To: design team
Subject: kick-off, gel system for teaching and small research labs

These labs run DNA gels with a tank, a separate power supply and a viewing box in a dark room. Leads get swapped, gels run backwards, and nobody sees the bands until the run is over. We want one bench product: a horizontal DNA gel electrophoresis system with its own power supply, in which the bands can be watched during the run. We plan 3,000 a year.

What it must do:
- Take the gels of our present casting stand, 120 x 120 mm, and its 25-tooth combs. The combs' ends sit in slots 3 mm wide, 11.5 mm above the gel's underside.
- Run at least 80 samples at once, with at least 25 mm of run each.
- Give up to 8 V/cm between the electrodes and up to 400 mA.
- Use no more than 450 ml of buffer a run.
- Show the whole gel, stained with dyes that are excited at 470 nm, in a lit room. The view must stay clear for an hour.
- Make swapped leads impossible.
- Cut the output before a finger can reach the buffer, and before any live contact parts.
- Let the wet parts come away for rinsing with water, detergent and dilute bleach, with a pull of 20 N at most.

Limits:
- Bench space 300 mm wide and 280 mm deep; height 100 mm, to fit under a shelf.
- Mass 1.8 kg dry.
- Mains 100 to 240 V through an IEC 60320 C14 inlet; safety to IEC 61010-1.
- Cold room at 4 °C to a lab at 35 °C. Buffer will be dripped on it, and users wear wet gloves.
- Parts and labour under €190.

We mould plastics and assemble instruments. Our moulds can have side cores but no collapsing cores, and we have no plastics welder.

**Design reasoning**

**What the brief comes down to**

Three things share a small bench space: mains, up to 200 V in salt water, and a light under the gel. The wet parts must leave the electronics without tools. Lengths below are in mm; heights are from the bench.

**1. Where the supply goes: behind the tank**

The lid's skirt round the tank is 259 wide. A supply 79 deep beside it would make 338, over the limit of 300. Under the tank, the supply needs 26 for its tallest part, 10 under its board and 5 of walls. With 67 for tank and lid that makes about 108, over the limit of 100, and it puts mains below buffer. Behind the tank, the whole is 267 x 248 x 88.

**2. No leads to swap: the tank docks**

Two 4 mm safety plugs, 233 apart, face rearward from the tank and enter sockets in the supply's front wall. The tank has plugs on one side only, so polarity is fixed. The live contacts lie 4 deep in holes of 4.2. Lantern springs on the pins carry the current and hold the tank: 12 leaves x 4.7 N x 0.2 friction = 11 N, plus about 2 N of sliding on the bench. I estimate a peak of 16 N on entry.

**3. Light under the gel, outside the wet parts**

LEDs built into the tank would have to survive rinsing and need contacts of their own. Instead, a flat light box reaches forward from the supply, and a tunnel under the tank's platform slides over it with about 0.5 of play. The box is bonded shut.
- There are 14 rows of 14 blue LEDs, at a pitch of 8.8 x 8.8. The board lies 8.9 under the blue filter, about one pitch, so that the spots merge.
- Seven LEDs in series take about 21 V, which suits a 24 V rail.
- An opal diffuser spreads the light, and the amber lid holds back the blue.

**4. Field and buffer**

The electrode wires lie 202 apart. At 8 V/cm that asks for 162 V, so the output is set at 10 to 200 V and 500 mA, which is 100 W.

Each wire runs bare for 113 along its well, 10.5 below the platform. Platinum resists chlorine and oxygen at the anode, but it is dear, so the cost aim sets the wire at 0.25: 0.106 x 0.113 / 0.049 = 0.24 ohm, which loses only 0.12 V at 500 mA.

The platform keeps the buffer shallow over the gel. The wells hold 164 ml. Above them, 11.4 of depth at 27 ml/mm gives 310 ml, less 125 ml for gel, tray and electrode carriers: about 350 ml, with 4 over the gel.

**5. Tank, jacket and tray**

Bonded acrylic sheet would need about nine panels and their joints for each tank. At 3,000 a year the cost aim favours one moulding in clear polycarbonate (PC). The tank stays a plain tub; a PC-ABS jacket round it carries the side decks for the lid, two guide fins and the skids.

The tray has four comb rows 28 apart, for 100 samples. Three rows would give 75, too few. Its ears stand 8.5 above the tank's rim, out of the buffer.

The tray also fits end for end, which would run a gel the wrong way. So a rib under the lid enters the comb slot in the rear ear, which lies 4 off the middle. With the tray turned round, the ear holds the lid 7.5 up and the output stays off. The tray needs no key of its own that could foul the casting stand.

**6. Power without certifying our own mains stage**

A mains-frequency transformer for 100 W weighs 1 kg or more and would take the unit past 2 kg. A mains converter of our own would load its certification on 3,000 units a year. I buy an open-frame 24 V, 150 W supply of 150 g, and put only a 24 V to 200 V converter on our own board. Its output floats.

About 30 W stays in the housing at full output. Half the fan's free flow, 5.5 m3/h, carries 1.8 W/K, so the air warms by about 16 K. In a lab at 35 °C that makes about 51 °C, and the bought supply's rating at that heat and airflow has still to be checked.

**7. Cutting the output in time**

A lever switch needs an opening that buffer can enter. Contacts in the lid would break 500 mA in salty mist. So a magnet in each rear foot of the lid works a reed sensor behind the supply's closed front wall. The two are in series and cut power to the converter's controller without software.

I estimate that they open after 4.5 of lift, 7 degrees of tilt or 3.5 of undocking. The skirt overlaps the rim by 22, so a straight lift leaves 17.5. The lantern springs still touch the sockets' contacts at 5.7, by when the output is off.

**8. Mist, drips and wet gloves**

Some of the fan's air passes from the supply over the tank and sweeps the lid. It climbs a weir at 58, 4 above the tank's rim, and leaves downward under an eave, so drips run off outside. Two drains empty the floor.

Loose key caps would leave a ring of 0.25 open to buffer. Two unbroken polyester films, 0.15 thick, cover keys, lamps and display instead.

**Making, at 3,000 a year**

- Shells: PC-ABS V0, because they enclose mains; injection moulded, with 2.5 walls, 1 degree of draft and side cores for the wall openings.
- Tank, tray and lid: clear or amber PC from polished moulds, with openings along the pull.
- Diffuser: opal PC, moulded. Light base and jacket: moulded PC-ABS, V0 for the base.
- Electrode carriers: moulded PC, with side cores for the plug's hole and the wire's eyes.
- Keys: moulded ABS.
- Boards: FR4, etched and soldered.
- Films, spacers and foam gasket: die-cut, with webs of 3 or more.
- Blue filter: laser-cut acrylic. Wire sleeves: cut PTFE tube.
- Terminals: potted in epoxy with the carrier upside down, so that the resin levels itself.
- Bought: 24 V supply, inlet, fuse holder, rocker switch, fan, plugs, sockets, reed sensors, magnets, display, tactile switches, platinum wire, screws and feet.

**Assembly**

1. Fit inlet, fuse holder, switch, fan, sensors, supply and converter board in the lower shell.
2. Bond the light board into its base and the filter under the diffuser; bond the box shut, add the gasket, slide it on and screw it from below.
3. Put spacers, films, keys, panel board and sockets in the upper shell. Plug in, close, drive four screws from below and add the feet.
4. Put nut and plug in each carrier; thread, sleeve and solder the wire; pot the terminal.
5. Nest the tank in the jacket and snap the carriers in.
6. Dock the tank, lay in the tray, bond the magnets into the lid and put it on.

**Check against the brief**

- Gel and combs: met; floor 120 x 120.4, slots 3 wide at 11.5.
- Samples and run: met, but with no margin for the thickest comb; 100 samples in rows 28 apart, which leaves 25 of run beyond a well 3 thick, the most that the slots take.
- Field and current: 9.9 V/cm and 500 mA by design; converter to be tested.
- Buffer: met by calculation, about 350 ml.
- Whole gel lit: met by size. The filter is 122 long, 1 beyond the gel at each end, which covers the play of tray and tank, 0.4 + 0.5 = 0.9. A filter of 114 would leave 3 at each end with only slanting light. I estimate the outer lanes at three quarters of the middle's brightness.
- Bands visible in a lit room, with dyes for 470 nm: not shown; to be tested with stained gels under the amber lid.
- Clear view for an hour: to be tested.
- Swapped leads: met. The tray also fits end for end, but then its ear holds the lid 7.5 up, past the 4.5 at which I estimate that the output is cut.
- Output cut in time: to be tested. At 7 degrees of tilt only about 2 of the skirt's overlap is left. With all play taken up I estimate 3.1 mT at a sensor that closes at 3 mT, so a false stop is the likelier fault. Magnet, sensor and skirt have to be reworked together before release, for more reserve both in closing and in overlap.
- Pull of 20 N: about 15 N estimated; to be tested.
- Rinsing: to be tested. PC bears dilute bleach, but alcohol above 30% and ketones craze it, and the PC-ABS jacket can't be autoclaved.
- Size: met at rest, 267 x 248 x 88 over switch, inlet and lid tab. The mains plug needs more room behind: the limit of 280 leaves 32, too little for a straight plug and its cord, so an angled one has to be chosen and measured. Under a shelf at 100 the tank must be pulled forward before its lid can come off.
- Mass: met, 1.48 kg.
- Mains and C14 inlet: met by the bought supply and inlet. IEC 61010-1: missed until a cut-out keeps the buffer from scalding, as below. The rest of it, drips, wet gloves and 4 to 35 °C: to be tested.
- Cost: not costed; parts and labour have to be priced against the €190. The bought supply, thin platinum and moulded tank serve it.
- Mould limits: met; side cores only, and glue where a weld might have served.

One more limit: at the full 100 W, buffer and gel warm by about 3 K a minute, and at 8 V/cm and 400 mA, which is 65 W, by about 2 K, so both settings are for short use. Whether that is enough stays open: we must ask the labs how long runs at 8 V/cm and 400 mA have to last. From 35 °C, the warmest lab, 8 minutes at 3 K bring the buffer to about 60 °C, which scalds. Before release, the supply needs a cut-out that senses the buffer's temperature and acts sooner; the sensor's place and the limit have to be worked out and tested. The model doesn't have this cut-out.

design.py (build123d, millimetres) builds the pieces and their assembly, and ends with product, the parts list, where each made piece names the folder of its shop programs. Its other words: bodies: what moves as one, the first standing still; joins: how the copies of a body hold; joints: a tree, each at 0 in the pose drawn; after: joints that move first; holds_by: the pair that keeps a setting, or hand, or load; loose: taken away before the rest moves; flexible: thin and springy; stops: copies that meet at the end of a range; followers: pushed along until they touch; springs: their two ends; order: each copy with the way it comes from, and how far; show: about six seconds of the product at work; comes_out: pulls right out; pushed: stays until it is moved on; bends: pressed aside as the other moves; in_place: wound, tied or threaded where it sits; yearly: how many are made in a year; spec: the ratings, loads, sizes and flows of such a product; harnesses: wires and cables with their ends, holds and runs, cut to length; fills: oil, gas, sand, potting or vacuum in a vessel, not drawn. Part 1 of 2:

FILE: design.py
"""Horizontal gel electrophoresis system: a supply with a blue light plate, and a tank that docks into it."""
import math
from functools import cache

from build123d import *


# Mouldings. The supply's front wall stands at y = 0; pairs of sizes run from, to.
WALL, DRAFT, FINE_DRAFT = 2.5, 1, 0.5
BOSS_D, PILOT_D, CLEAR_D, BOSS_FLOOR = 6, 2.4, 3.2, 1.8  # for 2.9 mm tapping screws
PCB = 1.6

# Supply housing
HALF_W, DEPTH, FRONT_R, REAR_R, EDGE_R = 131.5, 79, 3.5, 13, 2
PLINTH_X, PLINTH_Y, PLINTH_R = 124, (-6.5, 83), 6
NOTCH_X, NOTCH_Y = 57.5, 8.5
BOTTOM_Z, SEAM_Z, PLINTH_Z, DECK_Z, PAD_Z, POD_Z = 5, 49, 54, 82, 85, 88  # heights
PAD_X, PAD_Y, PAD_R = 91, 10.5, 4.5
POD_X, POD_Y, POD_R, POD_SLOPE = 61.5, 40.5, 12, 47
LIP_H, LIP_PLAY = 2, 0.15
TOWERS, TOWER_D, TOWER_BORE, TOWER_Z = [(-85, 9), (85, 9), (-68, 70), (68, 70)], 10.5, 7, 68
RIB_T, CLIP_Y, CLIP_W, CLIP_H = 1.2, (-0.5, 78), (1.8, 2.2), 5  # ribs brace the towers; their slots grip the sensors' lead and the anode's
SHELL_FEET = [(x, y) for x in (-110, 110) for y in (15, 64)]
# Demisting air climbs a weir that is higher than the tank's rim, and leaves downward under an eave, so spills run off
EAVE_X, EAVE_Y, EAVE_Z, EAVE_WALL, WEIR_Z, WEIR_T = 43, 4, 63.5, 2, 58, 1.7
DRAINS, DRAIN_D = [(-70, 1), (70, 1)], 3
VENT_X, VENT_Z, VENT_W, VENT_H, VENT_PITCH = -98, 30, 2.5, 24, 5
WIRE_HOLE_X, WIRE_HOLE_Z, WIRE_HOLE = -7, 12, (10, 6)  # to the light board

# Panel: unbroken films seal it; their adhesive spacers leave keys, lamps and window free
FILM, SPACER = 0.15, 0.25
KEY_D, SMALL_KEY_D, KEY_ROW = 18, 15, 26
KEY_PLAY, KEY_FLANGE, KEY_RIM, KEY_Z = 0.25, 1.2, 1.5, DECK_Z - FILM - 0.05  # plungers under the film
KEYS = {"step": (-80.5, 59.5), "const": (80.5, 59.5), "stop": (-62.5, KEY_ROW), "down": (-17.5, KEY_ROW),
        "up": (17.5, KEY_ROW), "start": (62.5, KEY_ROW), "light": (112.5, KEY_ROW)}
KEY_FILM_X, KEY_FILM_Y, KEY_FILM_R, KEY_FILM_CUT = 127, (13, 76), (1, 9), (63.5, 39)
POD_FILM_X, POD_FILM_Y, POD_FILM_R = 52, (49, 76), (4, 1)
DISPLAY_Y, WINDOW, DISPLAY_HEADER_Y = 62.5, (39, 16), -10
LAMP_X, LAMP_PITCH, LAMP_D, LAMP_HOLE = 30, 6.3, 3, 3.2
LAMPS = [(x, DISPLAY_Y + k * LAMP_PITCH) for x in (-LAMP_X, LAMP_X) for k in (1, 0, -1)]
LIT_LAMPS = [LAMPS[0], LAMPS[5]]
SWITCH_H, SWITCH_BODY, BUTTON_D, KEY_TRAVEL = 7, 3.5, 3.5, 0.25  # tactile switch 6 x 6 x 7
KEY_FREE = 0.5  # over the flange, so that no sum of tolerances holds a switch down
KEY_CROWN = 0.4  # a plunger that stands high meets the film's soft middle, not its bonded rim
PANEL_Z, PANEL_PLUG = 73, (-43, 40)  # the panel board's top; a socket's nut turns under it
PANEL_SCREWS = [(-40, 24), (40, 24), (-82, 43), (96, 42)]
PANEL_OUTLINE = [(-92, 14), (121, 14), (121, 65), (38, 65), (38, 75), (-38, 75), (-38, 65), (-92, 65)]

# Power
BOARD_Z = 17.5  # underside of converter board and 24 V supply
CONVERTER_OUTLINE = [(-126, 16), (-13, 16), (-13, 77), (-60, 77), (-60, 63), (-76, 63), (-76, 77), (-119, 77), (-126, 66)]
CONVERTER_SCREWS = [(-121, 21), (-18, 21), (-18, 72), (-114, 72)]
PSU_AT, PSU_SIZE, PSU_HOLES = (38, 38), (76.2, 50.8), (70, 44.5)  # 3 x 2 inch open frame
PSU_SCREWS = [(PSU_AT[0] + i * PSU_HOLES[0] / 2, PSU_AT[1] + k * PSU_HOLES[1] / 2) for i in (-1, 1) for k in (-1, 1)]
PSU_MAINS, PSU_OUT, PSU_EARTH, PSU_PIN_H = (33, -4), (-33, 0), (33, 12), 9  # its two headers and earth tab
INLET_AT, INLET_CUT = (106, 30), (27.5, 20)  # IEC 60320 C14, on its side
INLET_PINS, EARTH_LEAD, TAB_PITCH = {"L": (-7, -2), "N": (7, -2), "PE": (0, 2)}, 3, 7
FUSE_AT, FUSE_HOLE, FUSE_FLAT = (83.5, 22), 12.2, 5.3  # the flat keeps the holder from turning
ROCKER_AT, ROCKER_HOLE, ROCKER_KEY = (17.5, 34), 20, (2.2, 1.6)
ROCKER_R, ROCKER_TILT, ROCKER_UNDER, TRUNNION = 8.3, 10, 4, (2, 19)
STEM_D, STEM_L, PLUNGER_D, PLUNGER_L, PLUNGER_TRAVEL = 4, 9, 2.4, 5, 0.7  # the rocker's stem guides a sprung plunger over the contact blade
COIL_WIRE, COIL_RATE, COIL_FREE, COIL_L = 0.35, 1.8, 8, 6.5  # the plunger's spring, of ten active coils
BLADE, BLADE_Z, BLADE_TILT, BLADE_RIDGE, BLADE_WING, BLADE_ROOM = (4.8, 10, 0.4), -10.5, 8, 10, (2.75, 4), (5, 10.4, 12.5)
FAN_AT, FAN_S, FAN_T, FAN_P, FAN_BORE, FAN_HUB = (25, 28), 40, 10, 32, 37.4, 21
FAN_SCREW_D, FAN_SCREW_L, FAN_HEAD_D, FAN_PILOT = 4, 12, 7.5, 3.2
FAN_SCREWS = [(i * FAN_P / 2, k * FAN_P / 2) for i in (-1, 1) for k in (-1, 1)]
REED_X, REED_Z, REED = 125.6, 32.5, (2.1, 8.5, 2.1)  # upright on a ledge in each front corner, behind the lid's magnets

# Contacts: shrouded 4 mm plug in a 4 mm safety socket
PIN_X, PIN_Z = 116.5, 62
SOCKET_Y, SOCKET_HOLE, SOCKET_HEAD, SOCKET_NECK = 0.5, 12.2, (14.5, 2.5), 22
CONTACT_D, SOCKET_BORE = 5, 4.06
COLLAR_D, COLLAR_L = 13, 8.5
SHROUD_D, SHROUD_BORE, SHROUD_L = 8.2, 6.7, 15.5
PIN_D, PIN_L, TIP_D, TIP_L, NECK_D, NECK = 3.9, 19, 2.5, 1.2, 3.3, (8.5, 16.7)  # the neck takes the lantern spring
LANTERN_L, LANTERN_T, LANTERN_D = 8, 0.15, 4.3
STUD_D, STUD_PITCH, STUD_L, SOLDER_L, NUT_FLATS, NUT_H = 4, 0.7, 9.5, 3, 7, 3.2  # M4, with a solder hole in its end

# Light plate: bonded shut all round, with no metal outside
LIGHT_X, LIGHT_Y, LIGHT_Z, NECK_X, NECK_Y, LIGHT_WALL = 63.8, (-139, -7.5), 18.5, 54, 7.9, 2
BOND, LAP_T, LAP_H = 0.15, 1.2, 2.5
GEL_Y, LED_STRING, LED_ROWS, LED_PITCH = -75.5, 7, 14, (8.8, 8.8)  # two strings a row, 9 mm under the diffuser
LIGHT_BOARD_X, LIGHT_BOARD_Y, LIGHT_TAIL = 60.2, (-135.4, -11.1), (8, -2)
BASE_SCREWS, BASE_PILOT, BASE_FEET = [(-40, 24), (40, 24)], 8.2, [(-38, -124), (38, -124)]
FILTER, FILTER_CORNER = (122, 122, 1), 2
GASKET, GASKET_SQUEEZE = (18, 12.4, 2), 0.6  # closed-cell foam round the wire hole

# Tank, jacket and tray
RIM_Z, TANK_Z, PLATFORM_Z, SKID_H = 54, 3, 21.5, 1  # heights
TANK_X, TANK_Y, TANK_R, PLATFORM_X = 110.5, (-141.8, -9.2), 5.5, 66.5
JACKET_WALL, JACKET_PLAY, SIDE_DECK_X, SIDE_DECK_R, JACKET_GAP = 2, 0.2, 124.5, 13, 84
FLOOR_OPENINGS = [(99, (-113, -39)), (90, (-129, -39)), (PLATFORM_X + 1, (-140, -39))]
SKIDS = [(x, y) for x in (-100, 100) for y in (-128, -24)]
FIN_T, FIN_Y, FIN_Z, FIN_TAPER = 3, (-69, -49), 77, 3.5
GEL, TRAY_PLAY, TRAY_H, TRAY_LEAD, EAR_W, EAR_H = 120, 0.2, 22, 1.2, 42, 41  # the ears stand 8.5 over the rim
COMB_SLOTS, COMB_SLOT = (-52, -24, 4, 32), (3, 8)  # four rows of 25 wells; combs and caster are loose accessories
STOP_X, STOP_Y, STOP_T, STOP_H, STOP_RAMP = (60.25, 65.25), 58, 2, 12, (9, 3.8)  # they lead the tray in, and refuse it crosswise

# Electrode carriers, as on the right
BAR_X, BAR_Y, WEB_X, WEB_T, WEB_Z, WEB_PLAY = (95, 108), (-143.5, -10.4), 102, 2.6, 7.5, 0.15  # web
CUP_X, CUP_Y, CUP_Z, CUP_WALL, PIN_WALL = 123.5, -42, 69.5, 2, 3  # height and walls
CATCH_W, CATCH_Y, CATCH_T, CATCH_Z, BARB = 6, -31.6, 2.4, 46, 0.8
GUARD_X, GUARD_Y, GUARD_T, GUARD_Z = 122, (-35.5, -25), 1.5, 43  # ribs keep fingers off the catch
POT_Y, POT_Z, TRAP_WALL = -24.4, 55, 1.5  # the terminal is potted in a chamber of its own
PEG_Y, PEG_H, PEG_PLAY = (CUP_Y + 0.2, CUP_Y + CUP_WALL - 0.2), 4, 0.1  # takes the pull of undocking into the jacket
WIRE_D, WIRE_Z, WIRE_Y, WIRE_EYE_D = 0.25, 11, (-132, -19), 1.5
SLEEVE_X, SLEEVE_D, SLEEVE_BORE, SLEEVE_L = 104.2, 1.2, 0.4, 46
MARK_D, MARK_Y, DIMPLE_D, DIMPLE_AT = 8, -134, 6, (105.5, -35)

# Lid
LID_WALL, LID_X, LID_Y, LID_R = 3, 129.3, (-148.5, -2), 16.5
SKIRT_Z, LID_Z, BOX_Z, LEG_H = 32, 67, 77, 3  # heights
BOX_X, BOX_Y, BOX_SLOPE = (90, 131.5), (-51.5, -6), 34
BAY_X, BAY_Y, TAB_X, TAB_Y, TONGUE_X, TONGUE_Y = 56, -153.5, 43.5, -162.5, 55, 8.5
HOOD_D, HOOD_WALL, LEG_Y = 19.6, 2, -133
BAR_PAD, BAR_PAD_Y = (96, 6.5, 0.8), -139
DUCT_Z, DUCT_Y, LUG_X = 59, (-7, 6.5), 50.5
SLOT_PLAY, SLOT_LEAD, SKIRT_LEAD, SKIRT_LEAD_H = (0.4, 0.15), 27, 17, 4  # flared slots and skirt lead the lid on
# An N35 magnet in each rear foot swings away from its sensor when the lid tilts on its tongue
MAGNET_D, MAGNET_H, FOOT_W, FOOT_Y = 3, 5, 5.2, -1
MAGNET_X, MAGNET_Y, MAGNET_Z = LID_X - LID_WALL + FOOT_W / 2, FOOT_Y - FOOT_W / 2, REED_Z - MAGNET_H / 2

SIDES = (-1, 1)
UP, DOWN = (Align.CENTER, Align.CENTER, Align.MIN), (Align.CENTER, Align.CENTER, Align.MAX)
FLOOR_Z, CEILING_Z, LID_UNDER = BOTTOM_Z + WALL, DECK_Z - WALL, LID_Z - LID_WALL
COLLAR_Y = SOCKET_Y - SOCKET_HEAD[1] - COLLAR_L  # where the plug bears on its carrier
NUT_Y = COLLAR_Y - PIN_WALL


def lean(height, draft=DRAFT):
    return abs(height) * math.tan(math.radians(draft))


def span(half, about=0):
    return about - half, about + half


def inset(pair, by):
    return pair[0] + by, pair[1] - by


def outline(xs, ys, r=0):
    """A rectangle with one corner radius, or with (front, rear) radii."""
    with BuildSketch() as sketch:
        with Locations((sum(xs) / 2, sum(ys) / 2)):
            Rectangle(abs(xs[1] - xs[0]), ys[1] - ys[0])
        for end, radius in zip((0, -1), r if isinstance(r, tuple) else (r, r)):
            if radius:
                fillet(sketch.vertices().group_by(Axis.Y)[end], radius)
    return sketch.sketch


def block(xs, ys, zs, r=0, draft=DRAFT, edge=0):
    """An outline at zs[0], extruded to zs[1]: it narrows by the draft (widens, if negative), and its far edge is rounded."""
    if draft < 0:
        out = lean(zs[1] - zs[0], -draft)
        return block(inset(xs, -out), inset(ys, -out), zs[::-1], r and r + out, -draft)
    with BuildPart() as prism:
        extrude(outline(xs, ys, r), amount=abs(zs[1] - zs[0]), taper=draft)
        if edge:
            fillet(prism.edges().group_by(Axis.Z)[-1], edge)
        if zs[1] < zs[0]:
            mirror(about=Plane.XY, mode=Mode.REPLACE)
    return Pos(0, 0, zs[0]) * prism.part


def post(d, zs, draft=FINE_DRAFT):
    """A round post, d across at zs[0], that narrows by the draft toward zs[1] (widens, if negative)."""
    far = d / 2 - lean(zs[1] - zs[0], draft)
    (z0, r0), (z1, r1) = sorted([(zs[0], d / 2), (zs[1], far)])
    return Pos(0, 0, z0) * Solid.make_cone(r0, r1, z1 - z0)


def turned(*profile):
    """A solid of revolution from (diameter, z) points."""
    with BuildPart() as part:
        with BuildSketch(Plane.XZ):
            Polygon(*[(d / 2, z) for d, z in profile], align=None)
        revolve(axis=Axis.Z)
    return part.part


def both(shape):
    return [shape, shape.mirror(Plane.YZ)]


def on_wall(point, out, x_dir):
    """A plane on the lower shell's drafted outside, over a point of the seam's outline; its z points outward."""
    out = Vector(out)
    return Plane(Vector(point) - out * lean(SEAM_Z - point[2]), x_dir, out - Vector(0, 0, lean(1)))


def on_rear(x, z):
    return on_wall((x, PLINTH_Y[1], z), (0, 1, 0), (-1, 0, 0))


INLET_ON, FUSE_ON, FAN_ON = on_rear(*INLET_AT).location * Rot(0, 0, 90), on_rear(*FUSE_AT).location, on_rear(*FAN_AT).location
ROCKER_ON = on_wall((HALF_W, *ROCKER_AT), (1, 0, 0), (0, 1, 0)).location
WIRE_HOLE_ON = on_wall((WIRE_HOLE_X, NOTCH_Y, WIRE_HOLE_Z), (0, -1, 0), (1, 0, 0)).location


def key_d(name):
    return SMALL_KEY_D if name == "light" else KEY_D


# Supply housing

@cache
def housing(body_z, plinth_z, by=0, draft=DRAFT, edge=0):
    """The housing's outline at the seam, set in by `by`, drafted up or down to the ends of body and plinth."""
    with BuildPart() as form:
        add(block(span(HALF_W - by), inset((0, DEPTH), by), (SEAM_Z, body_z), (FRONT_R + 1 - by, REAR_R - by), draft, edge))
        add(block(span(PLINTH_X - by), inset(PLINTH_Y, by), (SEAM_Z, plinth_z), PLINTH_R - by, draft, edge))
        add(block(span(NOTCH_X + by), (-20, NOTCH_Y + by), (SEAM_Z, body_z), 1 + by, -draft), mode=Mode.SUBTRACT)
    return form.part


def key_film_outline():
    with BuildSketch() as film:
        add(outline(span(KEY_FILM_X), KEY_FILM_Y, KEY_FILM_R))
        add(outline(span(KEY_FILM_CUT[0]), (KEY_FILM_CUT[1], 2 * DEPTH), POD_R + 1), mode=Mode.SUBTRACT)
    return film.sketch


def pod_film_outline():
    return outline(span(POD_FILM_X), POD_FILM_Y, POD_FILM_R)


@cache
def upper_form(by=0):
    """The upper shell's outside, or with by = WALL the room in it."""
    foot, flush = DECK_Z - 3 - by, by + lean(DECK_Z - SEAM_Z) + 0.3
    flare = lean(3, POD_SLOPE) - lean(by, 45 - POD_SLOPE / 2)
    with BuildPart() as pod:
        add(block(span(POD_X + flare), (POD_Y - flare, 2 * DEPTH), (foot, POD_Z - by), POD_R + flare, POD_SLOPE))
        add(block(span(HALF_W), (0, DEPTH - flush), (foot, POD_Z + 1)), mode=Mode.INTERSECT)
        fillet(pod.edges().group_by(Axis.Z)[-1], 1)
    with BuildPart() as form:
        add(housing(DECK_Z - by, PLINTH_Z - by, by, edge=0 if by else EDGE_R))
        add(pod.part)
        add(both(block((PAD_X + by, HALF_W - flush), (flush, PAD_Y - by), (foot, PAD_Z - by), PAD_R - by, edge=0 if by else 1.5)))
        eave = EAVE_WALL if by else 0
        add(block(span(EAVE_X - eave), (EAVE_Y + eave, NOTCH_Y + 2 * WALL), (SEAM_Z, EAVE_Z - eave), (EAVE_WALL + 0.5 - eave, 0)))
        if not by:
            for film, z in ((key_film_outline(), DECK_Z), (pod_film_outline(), POD_Z)):
                extrude(Pos(0, 0, z) * offset(film, 0.2, mode=Mode.PRIVATE), amount=-FILM - SPACER, mode=Mode.SUBTRACT)
    return form.part


def make_upper_shell():
    with BuildPart() as shell:
        add(upper_form())
        add(upper_form(WALL), mode=Mode.SUBTRACT)
        add(housing(SEAM_Z + LIP_H + 0.2, SEAM_Z + LIP_H + 0.2, WALL / 2 - LIP_PLAY / 2, 0), mode=Mode.SUBTRACT)
        for places, z in ((TOWERS, TOWER_Z), (PANEL_SCREWS, PANEL_Z)):
            with Locations(*places):
                add(post(BOSS_D, (z, CEILING_Z), -FINE_DRAFT))
                add(post(PILOT_D, (z, DECK_Z - BOSS_FLOOR)), mode=Mode.SUBTRACT)
        with BuildSketch(Plane.XY.offset(CEILING_Z)):
            for name, at in KEYS.items():
                with Locations(at):
                    Circle(key_d(name) / 2 + KEY_PLAY)
            with Locations((0, DISPLAY_Y)):
                RectangleRounded(*WINDOW, 1)
        extrude(amount=POD_Z - CEILING_Z, mode=Mode.SUBTRACT)
        with Locations(*LAMPS):
            add(post(LAMP_HOLE, (POD_Z - FILM - SPACER, POD_Z - WALL), -15), mode=Mode.SUBTRACT)  # flared to lead the lamps in
        with Locations(*[Plane((s * PIN_X, SOCKET_Y, PIN_Z), z_dir=(0, -1, 0)) for s in SIDES]):
            Cylinder(SOCKET_HOLE / 2, 2 * WALL, align=DOWN, mode=Mode.SUBTRACT)
            Cylinder(SOCKET_HEAD[0] / 2 + 0.2, 1, align=UP, mode=Mode.SUBTRACT)  # a flat seat on the drafted wall
    return shell.part


def lower_form(by=0):
    """The lower shell's outside, or with by = WALL the room in it."""
    return housing(BOTTOM_Z + by, BOTTOM_Z + by, by, edge=0.5 if by else 0.9)


def screw_wells():
    """The holes by which screws go into the lower shell from below."""
    return [Pos(*at) * post(TOWER_BORE, (TOWER_Z - WALL, BOTTOM_Z), -FINE_DRAFT) for at in TOWERS] + [
        Pos(*at) * post(PILOT_D, (BOTTOM_Z, BOTTOM_Z + BASE_PILOT)) for at in BASE_SCREWS]


def make_lower_shell():
    with BuildPart() as lip:
        add(housing(SEAM_Z + LIP_H, SEAM_Z + LIP_H, WALL / 2 + LIP_PLAY / 2, 0))
        add(housing(SEAM_Z + LIP_H, SEAM_Z + LIP_H, WALL, 0), mode=Mode.SUBTRACT)
    with BuildPart() as shell:
        add(lower_form())
        add(lower_form(WALL), mode=Mode.SUBTRACT)
        add(lip.part)
        add(block(span(EAVE_X - EAVE_WALL - 0.4), (NOTCH_Y + WALL - WEIR_T, NOTCH_Y + WALL), (SEAM_Z, WEIR_Z), draft=FINE_DRAFT))
        guide = REED_X - REED[0] / 2 - 0.15
        for reach, top in ((0, REED_Z + REED[1] / 2), (RIB_T, REED_Z - REED[1] / 2)):  # each sensor's guide and ledge
            add(both(block((guide - RIB_T, guide + reach), (WALL - 1, WALL + 3), (top, FLOOR_Z), draft=-FINE_DRAFT)))
        with Locations(*TOWERS):
            add(post(TOWER_D, (TOWER_Z, FLOOR_Z), -FINE_DRAFT))
            add(post(CLEAR_D, (TOWER_Z, TOWER_Z - WALL)), mode=Mode.SUBTRACT)
        for x, y in TOWERS:
            rear = y > DEPTH / 2
            ys = (y + TOWER_BORE / 2, PLINTH_Y[1] - WALL + 0.5) if rear else (PLINTH_Y[0] + WALL - 0.5, y - TOWER_BORE / 2)
            add(block(span(RIB_T / 2, x), ys, (SEAM_Z, FLOOR_Z), draft=-FINE_DRAFT))
            add(block(span(RIB_T, x), span(CLIP_W[rear] / 2, CLIP_Y[rear]), (SEAM_Z, SEAM_Z - CLIP_H), draft=FINE_DRAFT), mode=Mode.SUBTRACT)
        with Locations(*DRAINS):
            add(post(DRAIN_D, (FLOOR_Z, BOTTOM_Z), DRAFT), mode=Mode.SUBTRACT)
        with Locations(*CONVERTER_SCREWS, *PSU_SCREWS):
            add(post(BOSS_D, (BOARD_Z, FLOOR_Z), -FINE_DRAFT))
            add(post(PILOT_D, (BOARD_Z, FLOOR_Z)), mode=Mode.SUBTRACT)
        with Locations(*BASE_SCREWS):
            add(post(BOSS_D, (BOTTOM_Z + BASE_PILOT + BOSS_FLOOR, FLOOR_Z), -FINE_DRAFT))
        add(screw_wells(), mode=Mode.SUBTRACT)
        with BuildSketch(INLET_ON):
            RectangleRounded(*INLET_CUT, 1.5)
        with BuildSketch(FUSE_ON):
            Circle(FUSE_HOLE / 2)
            split(bisect_by=Plane.YZ.offset(FUSE_FLAT), keep=Keep.BOTTOM)
        with BuildSketch(ROCKER_ON):
            Circle(ROCKER_HOLE / 2)
            with Locations((0, ROCKER_HOLE / 2)):
                Rectangle(*ROCKER_KEY)
        with BuildSketch(FAN_ON):
            for x in (k * VENT_PITCH for k in range(-3, 4)):
                with Locations((x, 0)):
                    SlotOverall(2 * math.sqrt((FAN_BORE / 2 - 1) ** 2 - x * x), VENT_W, rotation=90)
        with BuildSketch(on_rear(VENT_X, VENT_Z)):
            with GridLocations(VENT_PITCH, 0, 7, 1):
                SlotOverall(VENT_H, VENT_W, rotation=90)
        with BuildSketch(WIRE_HOLE_ON):
            RectangleRounded(*WIRE_HOLE, 1)
        extrude(amount=WALL + 0.2, both=True, mode=Mode.SUBTRACT)
        with Locations(FAN_ON), Locations(*FAN_SCREWS):
            CounterSinkHole(FAN_SCREW_D / 2 + 0.15, FAN_HEAD_D / 2, WALL + 0.2, 90)
    return shell.part


def make_key_film():
    with BuildPart() as film:
        extrude(key_film_outline(), amount=FILM)
    return film.part


def make_display_film():
    with BuildPart() as film:
        extrude(pod_film_outline(), amount=FILM)
    return film.part


def make_key_spacer():
    with BuildPart() as spacer:
        with BuildSketch():
            add(key_film_outline())
            for name, at in KEYS.items():
                with Locations(at):
                    Circle(key_d(name) / 2 + KEY_PLAY, mode=Mode.SUBTRACT)
        extrude(amount=SPACER)
    return spacer.part


def make_display_spacer():
    with BuildPart() as spacer:
        with BuildSketch():
            add(pod_film_outline())
            with Locations((0, DISPLAY_Y)):
                RectangleRounded(*WINDOW, 1, mode=Mode.SUBTRACT)
            with Locations(*LAMPS):
                Circle(LAMP_HOLE / 2, mode=Mode.SUBTRACT)
        extrude(amount=SPACER)
    return spacer.part


KEY_SEAT = CEILING_Z - KEY_FREE - PANEL_Z - SWITCH_H  # a key's z = 0 is the top of its switch's button
KEY_FOOT = KEY_SEAT - KEY_FLANGE


def key_form(d):
    top, crown_r = KEY_Z - PANEL_Z - SWITCH_H, (d * d / 4 + KEY_CROWN ** 2) / (2 * KEY_CROWN)
    with BuildPart() as form:
        add(post(d, (KEY_SEAT, top + 1), DRAFT))
        with Locations((0, 0, top - crown_r)):
            Sphere(crown_r, mode=Mode.INTERSECT)
        fillet(form.faces().filter_by(GeomType.CONE).edges().sort_by(Axis.Z)[-1], 0.3)
        add(post(d + 2 * KEY_RIM, (KEY_FOOT, KEY_SEAT), DRAFT))
    return form.part


def make_key(d=KEY_D):
    """It carries the whole key field to the switch; its flat underside needs no lining up."""
    with BuildPart() as key:
        add(key_form(d))
        add(post(d - 3, (KEY_FOOT, 0), DRAFT), mode=Mode.SUBTRACT)
    return key.part


def make_small_key():
    return make_key(SMALL_KEY_D)


def bare_board(corners, screws=()):
    with BuildPart() as board:
        with BuildSketch() as sketch:
            Polygon(*corners, align=None)
            fillet(sketch.vertices(), 1)
            for screw in screws:
                with Locations(screw):
                    Circle(CLEAR_D / 2, mode=Mode.SUBTRACT)
        extrude(amount=PCB)
    return board.part


LIGHT_OUTLINE = [(-LIGHT_BOARD_X, LIGHT_BOARD_Y[0]), (LIGHT_BOARD_X, LIGHT_BOARD_Y[0]), (LIGHT_BOARD_X, LIGHT_BOARD_Y[1]),
                 (WIRE_HOLE_X + LIGHT_TAIL[0], LIGHT_BOARD_Y[1]), (WIRE_HOLE_X + LIGHT_TAIL[0], LIGHT_TAIL[1]),
                 (WIRE_HOLE_X - LIGHT_TAIL[0], LIGHT_TAIL[1]), (WIRE_HOLE_X - LIGHT_TAIL[0], LIGHT_BOARD_Y[1]), (-LIGHT_BOARD_X, LIGHT_BOARD_Y[1])]


def make_panel_board():
    return bare_board(PANEL_OUTLINE, PANEL_SCREWS)


def make_converter_board():
    return bare_board(CONVERTER_OUTLINE, CONVERTER_SCREWS)


def make_light_board():
    return bare_board(LIGHT_OUTLINE)


# Light plate

def diffuser_form(by=0, top=None, draft=DRAFT):
    """The diffuser's outside, or with by = LIGHT_WALL the room in it."""
    zs, r = (BOTTOM_Z, top or LIGHT_Z - by), max(3 - by, 0.5)
    return block(span(LIGHT_X - by), inset(LIGHT_Y, by), zs, r, draft) + block(span(NECK_X - by), (GEL_Y, NECK_Y - by), zs, r, draft)


def make_light_base():
    under, lap = BOTTOM_Z - LIGHT_WALL, LIGHT_WALL + BOND
    with BuildPart() as base:
        with BuildSketch(Plane.XY.offset(under)):
            add(outline(span(LIGHT_X), LIGHT_Y, 3))
            add(outline(span(NECK_X), (GEL_Y, BASE_SCREWS[0][1] + 8), 3))
        extrude(amount=LIGHT_WALL)
        add(diffuser_form(lap, BOTTOM_Z + LAP_H, 0) - diffuser_form(lap + LAP_T, BOTTOM_Z + LAP_H, 0))  # locates board and diffuser, and takes the bond
        add(block(span(WIRE_HOLE[0] / 2 - BOND, WIRE_HOLE_X), (NECK_Y - lap - 0.2, NECK_Y), (BOTTOM_Z, WIRE_HOLE_Z - WIRE_HOLE[1] / 2)))  # the wire hole's sill
        with Locations(*BASE_SCREWS):
            add(post(CLEAR_D, (BOTTOM_Z, under), FINE_DRAFT), mode=Mode.SUBTRACT)
    return base.part


def make_diffuser():
    with BuildPart() as cap:
        add(diffuser_form())
        add(diffuser_form(LIGHT_WALL), mode=Mode.SUBTRACT)
        add(block(span(WIRE_HOLE[0] / 2, WIRE_HOLE_X), span(2 * LIGHT_WALL, NECK_Y), (BOTTOM_Z, WIRE_HOLE_Z + WIRE_HOLE[1] / 2)), mode=Mode.SUBTRACT)
    return cap.part


def make_light_gasket():
    with BuildPart() as gasket:
        with BuildSketch():
            RectangleRounded(*GASKET[:2], 1)
            RectangleRounded(*WIRE_HOLE, 1, mode=Mode.SUBTRACT)
        extrude(amount=GASKET[2])
    return gasket.part


def make_blue_filter():
    with BuildPart() as sheet:
        with BuildSketch() as sketch:
            Rectangle(*FILTER[:2])
            chamfer(sketch.vertices(), FILTER_CORNER)
        extrude(amount=FILTER[2])
    return sheet.part


# Tank, jacket and tray

@cache
def tank_form():
    with BuildPart() as form:
        add(block(span(TANK_X), TANK_Y, (RIM_Z, TANK_Z), TANK_R, edge=4))
        add(block(span(PLATFORM_X - WALL + 0.1), inset(TANK_Y, -5), (PLATFORM_Z - WALL, 0), draft=-DRAFT), mode=Mode.SUBTRACT)
    return form.part


def make_tank():
    inside, floor = inset(TANK_Y, WALL), TANK_Z + WALL
    with BuildPart() as stop:
        add(block(STOP_X, span(STOP_T / 2), (floor, PLATFORM_Z + STOP_H), draft=FINE_DRAFT))
        chamfer(stop.edges().group_by(Axis.Z)[-1].sort_by(Axis.X)[0], *STOP_RAMP, reference=stop.faces().sort_by(Axis.X)[0])
    with BuildPart() as room:
        add(block(span(TANK_X - WALL), inside, (RIM_Z, floor), TANK_R - WALL, edge=1.5))
        add(block(span(PLATFORM_X + lean(PLATFORM_Z)), inset(TANK_Y, -5), (0, PLATFORM_Z), edge=1), mode=Mode.SUBTRACT)
        with Locations(*[(0, GEL_Y + s * STOP_Y) for s in SIDES]):
            add(both(stop.part), mode=Mode.SUBTRACT)
    with BuildPart() as tank:
        add(tank_form())
        add(room.part, mode=Mode.SUBTRACT)
        for wall, way in zip(inside, (1, -1)):
            ys = sorted((wall - way, wall + 3.5 * way))
            for s in SIDES:  # a slot for the carrier's web
                add(both(block(span(0.8, WEB_X + 2 * s), ys, (floor - 1, floor + 10), draft=FINE_DRAFT)))
    return tank.part


@cache
def jacket_form():
    out = JACKET_PLAY + JACKET_WALL
    with BuildPart() as form:
        add(block(span(TANK_X + out), inset(TANK_Y, -out), (RIM_Z, SKID_H), TANK_R + out))
        add(block(span(SIDE_DECK_X), inset(TANK_Y, -out), (RIM_Z, RIM_Z - WALL), (SIDE_DECK_R, 3)))
        for y in GUARD_Y:
            add(both(block((TANK_X, GUARD_X), span(GUARD_T / 2, y), (RIM_Z - WALL, GUARD_Z))))
        with Locations(*SKIDS):
            add(block(span(0.6), span(8), (SKID_H, 0), draft=5))
    return form.part


def make_jacket():
    with BuildPart() as fin:
        add(block(span(FIN_T / 2, PIN_X), FIN_Y, (RIM_Z, FIN_Z)))
        chamfer(fin.edges().group_by(Axis.Z)[-1].filter_by(Axis.X), FIN_TAPER, FIN_Z - LID_Z, reference=fin.faces().sort_by(Axis.Z)[-1])
        fillet(fin.edges().filter_by(Axis.X).filter_by_position(Axis.Z, RIM_Z + 1, FIN_Z + 1), 3)
        fillet(fin.faces().sort_by(SortBy.AREA)[-2:].edges().filter_by_position(Axis.Z, RIM_Z + 1, FIN_Z + 1), 0.8)
    with BuildPart() as jacket:
        add(jacket_form())
        add(block(span(TANK_X + JACKET_PLAY), inset(TANK_Y, -JACKET_PLAY), (RIM_Z, TANK_Z), TANK_R + JACKET_PLAY), mode=Mode.SUBTRACT)
        add(block(span(JACKET_GAP), (GEL_Y, 0), (SKID_H, RIM_Z), draft=-DRAFT), mode=Mode.SUBTRACT)
        with BuildSketch():
            for half, ys in FLOOR_OPENINGS:
                add(outline(span(half), ys, 3))
        extrude(amount=TANK_Z, mode=Mode.SUBTRACT)
        for ys in ((CATCH_Y - 0.1, CATCH_Y + 4.5), inset(PEG_Y, -PEG_PLAY)):
            add(both(block(span(CATCH_W / 2 + 0.3, PIN_X), ys, (RIM_Z, RIM_Z - WALL))), mode=Mode.SUBTRACT)
        add(both(fin.part))
    return jacket.part


def tray_form():
    with BuildPart() as form:
        add(block(span(GEL / 2), span(GEL / 2 + TRAY_PLAY + WALL), (0, EAR_H), draft=-FINE_DRAFT))
        chamfer(form.edges().group_by(Axis.Z)[0].filter_by(Axis.X), TRAY_LEAD)
    return form.part


def tray_room():
    return block(span(GEL), span(GEL / 2 + TRAY_PLAY), (WALL, EAR_H), draft=-FINE_DRAFT)


def make_gel_tray():
    across = span(GEL)
    with BuildPart() as tray:
        add(tray_form())
        add(tray_room(), mode=Mode.SUBTRACT)
        add(both(block((EAR_W / 2, GEL), across, (TRAY_H, EAR_H), draft=-10)), mode=Mode.SUBTRACT)
        for x in COMB_SLOTS:
            add(block(span(COMB_SLOT[0] / 2, x), across, (TRAY_H - COMB_SLOT[1], EAR_H), draft=-DRAFT), mode=Mode.SUBTRACT)
    return tray.part


# Electrodes

def cup_form(by=0):
    """The cup over terminal and catch: its outside, or with by = CUP_WALL the room in it."""
    inner, rear = (WEB_X + WEB_T / 2, BAR_Y[1] - PIN_WALL) if by else (WEB_X - WEB_T / 2, BAR_Y[1])
    return block((inner, CUP_X - by), (CUP_Y + by, rear), (RIM_Z, CUP_Z - by), (3 - by, 3 - by), FINE_DRAFT, 0 if by else 1)


def carrier_form():
    return cup_form() + block(BAR_X, BAR_Y, (RIM_Z, RIM_Z + WALL), 1, FINE_DRAFT) - Pos(*DIMPLE_AT) * post(DIMPLE_D, (CUP_Z, CUP_Z - 0.4), 30)


def catch_window():
    return block(span(CATCH_W / 2 + 1, PIN_X), (CATCH_Y - 7, CATCH_Y), (RIM_Z - WALL - 0.1, CUP_Z), 0.5, -FINE_DRAFT)


def wire_eyes():
    return [Solid.make_cylinder(WIRE_EYE_D / 2, WEB_T, Plane((WEB_X - WEB_T / 2, y, WIRE_Z), z_dir=(1, 0, 0))) for y in WIRE_Y]


@cache
def carrier():
    with BuildPart() as web:
        add(block(span(WEB_T / 2, WEB_X), TANK_Y, (RIM_Z, WEB_Z), draft=FINE_DRAFT))
        add(block(span(TANK_X), inset(TANK_Y, WALL + WEB_PLAY), (RIM_Z, WEB_Z)), mode=Mode.INTERSECT)  # its ends follow the tank's walls
    with BuildPart() as catch:
        add(block(span(CATCH_W / 2, PIN_X), (CATCH_Y - BARB - 0.15, CATCH_Y + CATCH_T + 0.15), (CUP_Z - CUP_WALL, CATCH_Z), draft=FINE_DRAFT))
        chamfer(catch.edges().group_by(Axis.Z)[0].sort_by(Axis.Y)[0], 4, 1.3, reference=catch.faces().sort_by(Axis.Y)[0])
    roof, slot = CUP_Z - CUP_WALL, (NUT_Y - NUT_H - 0.3, NUT_Y + 0.5)
    with BuildPart() as trap:  # holds the nut on the axis while the plug is screwed in
        add(block((PIN_X - NUT_FLATS / 2 - TRAP_WALL, CUP_X - 1), (slot[0] - TRAP_WALL, slot[1]), (roof, PIN_Z - STUD_D / 2), draft=FINE_DRAFT))
        add(block(span(NUT_FLATS / 2 + 0.1, PIN_X), slot, (PIN_Z + NUT_FLATS / math.sqrt(3) + 0.1, RIM_Z), draft=-FINE_DRAFT), mode=Mode.SUBTRACT)
        add(block(span(STUD_D / 2 + 0.4, PIN_X), (POT_Y, NUT_Y), (PIN_Z + STUD_D / 2 + 0.4, RIM_Z), draft=-FINE_DRAFT), mode=Mode.SUBTRACT)
    with BuildPart() as part:
        add(carrier_form())
        add(cup_form(CUP_WALL), mode=Mode.SUBTRACT)
        add(web.part)
        add(catch.part)
        add(trap.part)
        add(block((WEB_X, CUP_X - 1), (POT_Y - TRAP_WALL, POT_Y), (roof, RIM_Z), draft=FINE_DRAFT))  # shuts the terminal's chamber
        add(block(span(CATCH_W / 2, PIN_X), PEG_Y, (RIM_Z, RIM_Z - PEG_H)))
        add(catch_window(), mode=Mode.SUBTRACT)
        with Locations(Plane((PIN_X, COLLAR_Y, PIN_Z), z_dir=(0, 1, 0))):
            Cylinder(STUD_D / 2 + 0.1, 2 * PIN_WALL + 1, mode=Mode.SUBTRACT)
        add(wire_eyes(), mode=Mode.SUBTRACT)
    return part.part


def make_cathode_carrier():
    return carrier().mirror(Plane.YZ)


def anode_mark():
    return Pos(sum(BAR_X) / 2, MARK_Y) * post(MARK_D, (RIM_Z + WALL, RIM_Z + WALL - 1), 30)


def make_anode_carrier():
    return carrier() - anode_mark()


@cache
def make_anode_wire():
    start, y = (PIN_X, COLLAR_Y - STUD_L + SOLDER_L, PIN_Z), POT_Y + 2
    face, back = (WEB_X + s * (WEB_T / 2 - lean(RIM_Z - WIRE_Z, FINE_DRAFT) + WIRE_D / 2 + 0.02) for s in SIDES)
    with BuildPart() as wire:
        with BuildLine() as path:
            FilletPolyline(start, (PIN_X, y, PIN_Z), (PIN_X - 8, y, PIN_Z), (SLEEVE_X, WIRE_Y[1], PIN_Z), (SLEEVE_X, WIRE_Y[1], WIRE_Z),
                           (face, WIRE_Y[1], WIRE_Z), (face, WIRE_Y[0], WIRE_Z), (back, WIRE_Y[0], WIRE_Z), (back, WIRE_Y[0] + 6, WIRE_Z), radius=0.6)
        with BuildSketch(Plane(start, z_dir=(0, -1, 0))):
            Circle(WIRE_D / 2)
        sweep(path=path.wire())
    return wire.part


def make_cathode_wire():
    return make_anode_wire().mirror(Plane.YZ)


def make_sleeve():
    with BuildPart() as sleeve:
        with BuildSketch():
            Circle(SLEEVE_D / 2)
            Circle(SLEEVE_BORE / 2, mode=Mode.SUBTRACT)
        extrude(amount=SLEEVE_L)
    return sleeve.part


@cache
def make_anode_potting():
    """Poured with the carrier upside down, over nut, stud, solder joint and the sleeve's end."""
    with BuildPart() as resin:
        add(block((WEB_X, CUP_X - 1), (POT_Y - 0.5, NUT_Y + 1), (POT_Z, CUP_Z - 1), draft=0))
        add([carrier(), make_anode_wire(), PIN_NUTS_ON[1] * make_nut(STUD_D, NUT_FLATS, NUT_H)], mode=Mode.SUBTRACT)
        with Locations(facing_front(PIN_X, NUT_Y, PIN_Z)):
            Cylinder(STUD_D / 2, STUD_L - PIN_WALL, align=UP, mode=Mode.SUBTRACT)
            Cylinder(STUD_D / 2 + 0.1, PIN_WALL, align=DOWN, mode=Mode.SUBTRACT)
        with Locations((SLEEVE_X, WIRE_Y[1], WIRE_Z + 1)):
            Cylinder(SLEEVE_D / 2, SLEEVE_L, align=UP, mode=Mode.SUBTRACT)
    return resin.solids().sort_by(SortBy.VOLUME)[-1]


def make_cathode_potting():
    return make_anode_potting().mirror(Plane.YZ)


# Lid

def corner_box(by=0):
    with BuildPart() as box:
        add(block(inset(BOX_X, by), inset(BOX_Y, by), (SKIRT_Z, BOX_Z - by), 4.5 - by))
        slope = Plane((0, BOX_Y[0], LID_Z), (1, 0, 0), (0, -1, lean(1, BOX_SLOPE)))
        split(bisect_by=slope.offset(-by), keep=Keep.BOTTOM)
        if not by:
            fillet(box.edges().group_by(Axis.Z)[-1], 1.5)
    return box.part


def hood(by=0):
    """The arch over a plug's collar."""
    return Solid.make_cylinder(HOOD_D / 2 - by, LID_WALL - BOX_Y[1] + 1, Plane((PIN_X, 0, PIN_Z), z_dir=(0, -1, 0)))


@cache
def lid_form():
    zs = (SKIRT_Z, LID_Z)
    with BuildPart() as form:
        add(block(span(LID_X), LID_Y, zs, (LID_R, 0), edge=2))
        add(block(span(BAY_X), (BAY_Y, GEL_Y), zs, 7, edge=2))
        add(block(span(TONGUE_X), (GEL_Y, TONGUE_Y), zs, 3, edge=2))
        add(block(span(TAB_X), (TAB_Y, GEL_Y), (SKIRT_Z, SKIRT_Z + LID_WALL), 4, edge=1))
        add(block(span(BAR_PAD[0] / 2), span(BAR_PAD[1] / 2, BAR_PAD_Y), (LID_Z, LID_Z + BAR_PAD[2]), 3, 20))
        add(both(block(span(FOOT_W / 2, MAGNET_X), (BOX_Y[1], FOOT_Y), (SKIRT_Z, MAGNET_Z + MAGNET_H + 2))))
        add(both(corner_box()))
        add(both(hood() & block(span(LID_X), LID_Y, (SKIRT_Z, BOX_Z))))
    return form.part


def make_lid():
    zs, sole = (SKIRT_Z, LID_UNDER), SKIRT_Z - LEG_H
    flare = lean(LEG_H + SKIRT_LEAD_H, SKIRT_LEAD)
    slot = span(FIN_T / 2 + SLOT_PLAY[0], PIN_X), inset(FIN_Y, -SLOT_PLAY[1])
    with BuildPart() as lid:
        add(lid_form())
        add(both(block(span(LID_WALL / 2 - 0.1, LID_X - LID_WALL / 2), span(2, LEG_Y + 4), (SKIRT_Z, sole))))  # legs
        add(both(block(span(FOOT_W / 2, MAGNET_X), span(FOOT_W / 2, MAGNET_Y), (SKIRT_Z, sole))))  # feet
        add(block(span(LID_X - LID_WALL), (LID_Y[0] + LID_WALL, DEPTH), zs, LID_R - LID_WALL), mode=Mode.SUBTRACT)
        add(block(span(LID_X - LID_WALL + flare), (LID_Y[0] + LID_WALL - flare, BOX_Y[0] + 10), (sole, SKIRT_Z + SKIRT_LEAD_H + 1),
                  (LID_R - LID_WALL + flare, 0), SKIRT_LEAD), mode=Mode.SUBTRACT)
        add(block(span(BAY_X - LID_WALL), (BAY_Y + LID_WALL, GEL_Y), zs, 7 - LID_WALL), mode=Mode.SUBTRACT)  # air leaves here
        add(both(corner_box(LID_WALL)), mode=Mode.SUBTRACT)
        add(both(hood(HOOD_WALL)), mode=Mode.SUBTRACT)
        add(both(block(*slot, (LID_Z - 0.5, BOX_Z), 1)), mode=Mode.SUBTRACT)
        add(both(block(*slot, (LID_Z - 0.5, LID_UNDER), 1, -SLOT_LEAD)), mode=Mode.SUBTRACT)
        add(both(block(span(0.9, SIDE_DECK_X - 3), (LEG_Y, BOX_Y[0] - 1), (LID_UNDER, RIM_Z))))  # ribs that stand on the side decks
        # A rib enters the comb slot in the tray's rear ear; a tray laid in end for end holds the lid up, and the output stays off
        add(block(span(0.8, COMB_SLOTS[2]), span(2.5, GEL_Y + GEL / 2 + 2), (LID_UNDER, RIM_Z + 1)))
        for xs, ys in ((span(0.9, EAVE_X + 2.5), DUCT_Y), ((EAVE_X + 2.5, TONGUE_X - 1), span(0.9, DUCT_Y[0] + 1)),  # sides of the air duct
                       (span(2, LUG_X), span(1.2, DUCT_Y[1]))):  # lugs
            add(both(block(xs, ys, (LID_UNDER, DUCT_Z))))
        with Locations(*[(s * MAGNET_X, MAGNET_Y) for s in SIDES]):
            add(post(MAGNET_D + 0.07, (MAGNET_Z + MAGNET_H, sole), -FINE_DRAFT), mode=Mode.SUBTRACT)
    return lid.part


# Bought parts

def make_tapping_screw(length):
    with BuildPart() as screw:
        add(turned((0, -length), (0.6, -length), (2.9, 2.3 - length), (2.9, 0), (5.5, 0), (5.5, 1.4), (3.6, 2.4), (0, 2.4)))
        with Locations((0, 0, 2.4)), PolarLocations(0, 2, angular_range=180):
            Box(3, 0.7, 1.5, align=DOWN, mode=Mode.SUBTRACT)
    return screw.part


def make_fan_screw():
    with BuildPart() as screw:
        add(turned((0, -FAN_SCREW_L), (2.5, -FAN_SCREW_L), (FAN_SCREW_D, 2 - FAN_SCREW_L), (FAN_SCREW_D, (FAN_SCREW_D - FAN_HEAD_D) / 2), (FAN_HEAD_D, 0), (0, 0)))
        with PolarLocations(0, 2, angular_range=180):
            Box(3.6, 0.8, 1.6, align=DOWN, mode=Mode.SUBTRACT)
    return screw.part


def make_nut(d, flats, height):
    with BuildPart() as nut:
        with BuildSketch():
            RegularPolygon(flats / 2, 6, major_radius=False)
            Circle(d / 2, mode=Mode.SUBTRACT)
        extrude(amount=height)
    return nut.part


def make_foot(d, height):
    return turned((0, 0), (d, 0), (0.85 * d, -height), (0, -height))


def make_magnet():
    return turned((0, 0), (MAGNET_D, 0), (MAGNET_D, MAGNET_H), (0, MAGNET_H))


def make_reed_sensor():
    with BuildPart() as sensor:
        Box(*REED, align=DOWN)
    return sensor.part


def make_socket_body():
    d, h = SOCKET_HEAD
    return turned((4.2, h), (6.4, h), (6.4, h - 16), (8.6, h - 16), (8.6, h), (d - 1, h), (d, h - 0.5), (d, 0), (12, 0),
                  (12, -SOCKET_NECK), (CONTACT_D, -SOCKET_NECK), (CONTACT_D, h - 4), (4.2, h - 4))


def make_socket_contact():
    """A tube with a 4.8 mm tab."""
    mouth = SOCKET_HEAD[1] - 4
    with BuildPart() as contact:
        add(turned((SOCKET_BORE, -SOCKET_NECK), (CONTACT_D, -SOCKET_NECK), (CONTACT_D, mouth), (SOCKET_BORE, mouth)))
        with Locations((0, CONTACT_D / 2, -SOCKET_NECK)):
            Box(4.8, 0.8, 8, align=DOWN)
    return contact.part


TIP_Z = COLLAR_L + SHROUD_L
ROOT_Z = TIP_Z - PIN_L


def make_plug_body():
    """The insulating collar and shroud; z = 0 is the collar's seat."""
    return turned((STUD_D, 0), (COLLAR_D, 0), (COLLAR_D, COLLAR_L), (SHROUD_D, COLLAR_L), (SHROUD_D, TIP_Z - 1), (SHROUD_D - 0.8, TIP_Z),
                  (SHROUD_BORE + 0.2, TIP_Z), (SHROUD_BORE, TIP_Z - 1), (SHROUD_BORE, ROOT_Z), (STUD_D, ROOT_Z))


def make_contact_pin():
    """A 4 mm pin on an M4 stud."""
    low, high = (ROOT_Z + z for z in NECK)
    hole = WIRE_D + 0.1
    return turned((0, SOLDER_L - STUD_L), (hole, SOLDER_L - STUD_L), (hole, -STUD_L), (STUD_D - 1, -STUD_L), (STUD_D, 0.5 - STUD_L), (STUD_D, ROOT_Z),
                  (PIN_D, ROOT_Z), (PIN_D, low), (NECK_D, low), (NECK_D, high), (PIN_D, high), (PIN_D, TIP_Z - TIP_L), (TIP_D, TIP_Z), (0, TIP_Z))


def make_lantern_spring():
    """A split barrel of six leaves, drawn free; z = 0 is its middle."""
    end, belly, half = NECK_D + 2 * LANTERN_T, LANTERN_D, LANTERN_L / 2
    outside = [(end, -half), (end, 0.8 - half), (belly, -0.6), (belly, 0.6), (end, half - 0.8), (end, half)]
    with BuildPart() as spring:
        add(turned(*outside, *[(d - 2 * LANTERN_T, z) for d, z in reversed(outside)]))
        with PolarLocations(2, 6):
            Box(2, 0.6, LANTERN_L - 1.6, mode=Mode.SUBTRACT)
        with Locations((2, 0)):
            Box(2, 0.3, LANTERN_L, mode=Mode.SUBTRACT)
    return spring.part


def make_inlet():
    with BuildPart() as inlet:
        add(block(span(15.5), span(12), (0, 3), 2, 0))
        add(block(span(INLET_CUT[0] / 2 - 0.2), span(INLET_CUT[1] / 2 - 0.2), (0, -16), 2.3, 0))
        with BuildSketch(Plane.XY.offset(3)):
            Polygon((-12.3, -8.3), (12.3, -8.3), (12.3, 3.3), (7.3, 8.3), (-7.3, 8.3), (-12.3, 3.3), align=None)
        extrude(amount=-16.5, mode=Mode.SUBTRACT)
        for pole, place in INLET_PINS.items():
            with Locations((*place, -14)):
                Box(2, 4, 12.5 + EARTH_LEAD * (pole == "PE"), align=UP)
                Box(0.8, 6.3, 10, align=DOWN)
        with BuildSketch(Plane.XZ):  # snaps
            Polygon((13.2, -WALL - 0.1), (13.2, -WALL - 7), (14.6, -WALL - 0.1), align=None)
            mirror(about=Plane.YZ)
        extrude(amount=4, both=True)
    return inlet.part


def make_fuse_holder():
    with BuildPart() as holder:
        add(turned((0, 2), (14, 2), (15, 1.5), (15, 0), (12, 0), (12, -12), (10, -12), (10, -24), (0, -24)))
        with Locations((FUSE_FLAT + 0.9, 0, 0)):
            Box(2, 12, 12, align=DOWN, mode=Mode.SUBTRACT)
        with Locations((0, 0, 2)):
            Box(8, 1.2, 1.2, align=DOWN, mode=Mode.SUBTRACT)
        with Locations((0, 0, -23)), GridLocations(0, TAB_PITCH, 1, 2):
            Box(4.8, 0.8, 8, align=DOWN)
    return holder.part


FLANK = BLADE_RIDGE + BLADE_TILT
NOSE_REACH = (-BLADE_Z * math.cos(math.radians(FLANK)) - BLADE[2] - PLUNGER_D / 2) / math.cos(math.radians(FLANK + ROCKER_TILT))
PLUNGER_Z = PLUNGER_L - PLUNGER_D / 2 - NOSE_REACH

def make_rocker_body():
    r, floor = ROCKER_HOLE / 2 - 0.15, -BLADE_ROOM[2]
    stops = [Plane.XY.rotated((s * ROCKER_TILT, 0, 0)).offset(-ROCKER_UNDER) for s in SIDES]
    with BuildPart() as body:
        add(turned((0, 2), (21, 2), (23, 1), (23, 0), (2 * r, 0), (2 * r, -14), (0, -14)))
        with BuildSketch(Plane.XZ):  # snaps
            Polygon((r - 1, -WALL), (r - 1, -13), (r - 0.2, -13), (r + 0.9, -WALL - 0.1), align=None)
            mirror(about=Plane.YZ)
        extrude(amount=2.5, both=True)
        with Locations((0, r, 0)):
            Box(ROCKER_KEY[0] - 0.3, ROCKER_KEY[1], 2 * WALL, align=DOWN)
        add([Solid.make_sphere(ROCKER_R + 0.2).split(stop) for stop in stops], mode=Mode.SUBTRACT)
        Cylinder(TRUNNION[0] / 2 + 0.03, TRUNNION[1] + 0.1, rotation=(0, 90, 0), mode=Mode.SUBTRACT)
        Box(*BLADE_ROOM, align=DOWN, mode=Mode.SUBTRACT)
        with BuildSketch(Plane.YZ):
            for y in (-TAB_PITCH / 2, 0, TAB_PITCH / 2):  # rest, fulcrum and contact: the terminals are in one with the housing
                Polygon((y - 0.8, floor), (y + 0.8, floor), (y, BLADE_Z - lean(y, FLANK)), align=None)
        extrude(amount=BLADE_ROOM[0] / 2, both=True)
        with Locations((0, 0, -13)), GridLocations(0, TAB_PITCH, 1, 2):
            Box(4.8, 0.8, 9, align=DOWN)
    return body.part


def make_rocker():
    with BuildPart() as rocker:
        Sphere(ROCKER_R)
        with BuildSketch(Plane.YZ):
            Polygon((-9, -ROCKER_UNDER), (9, -ROCKER_UNDER), (9, 3.4), (0, 1.8), (-9, 3.4), align=None)
        extrude(amount=9, both=True, mode=Mode.INTERSECT)
        Cylinder(TRUNNION[0] / 2, TRUNNION[1], rotation=(0, 90, 0))
        Cylinder(STEM_D / 2, STEM_L, align=DOWN)
        with Locations((0, 0, PLUNGER_Z + COIL_L)):
            Cylinder(PLUNGER_D / 2 + 0.05, COIL_L + PLUNGER_L, align=DOWN, mode=Mode.SUBTRACT)
    return rocker.part.rotate(Axis.X, ROCKER_TILT)


def make_rocker_plunger():
    """z = 0 is the spring's seat."""
    with BuildPart() as plunger:
        with Locations((0, 0, PLUNGER_D / 2 - PLUNGER_L)):
            Cylinder(PLUNGER_D / 2, PLUNGER_L - PLUNGER_D / 2, align=UP)
            Sphere(PLUNGER_D / 2)
    return plunger.part


def make_rocker_spring():
    bore = PLUNGER_D - 2 * COIL_WIRE
    return turned((bore, 0), (PLUNGER_D, 0), (PLUNGER_D, COIL_L), (bore, COIL_L))


def make_contact_blade():
    """A seesaw on its fulcrum at z = 0; by its wings the stem tips it even if the contact sticks."""
    (width, length, t), (y, z) = BLADE, BLADE_WING
    end, inside = length / 2, length / 2 - 1.5 * t
    with BuildPart() as blade:
        with BuildSketch(Plane.YZ):
            Polygon((0, 0), (end, -lean(end, BLADE_RIDGE)), (y + t, z), (y, z), (inside, t - lean(inside, BLADE_RIDGE)), (0, t), align=None)
            mirror(about=Plane.YZ)
        extrude(amount=width / 2, both=True)
    return blade.part


def make_fan_frame():
    with BuildPart() as frame:
        with BuildSketch():
            RectangleRounded(FAN_S, FAN_S, 3.4)
            Circle(FAN_BORE / 2, mode=Mode.SUBTRACT)
            with Locations(*FAN_SCREWS):
                Circle(FAN_PILOT / 2, mode=Mode.SUBTRACT)
        extrude(amount=FAN_T)
        with BuildSketch():
            Circle(FAN_HUB / 2)
            with PolarLocations(14.5, 3, -90):
                Rectangle(10, 3.8)
        extrude(amount=2)
    return frame.part


def make_fan_rotor():
    with BuildPart() as rotor, Locations((0, 0, 6)):
        Cylinder(FAN_HUB / 2, 7.2)
        with PolarLocations(13.5, 7):
            Box(8, 9, 0.8, rotation=(35, 0, 0))
    return rotor.part
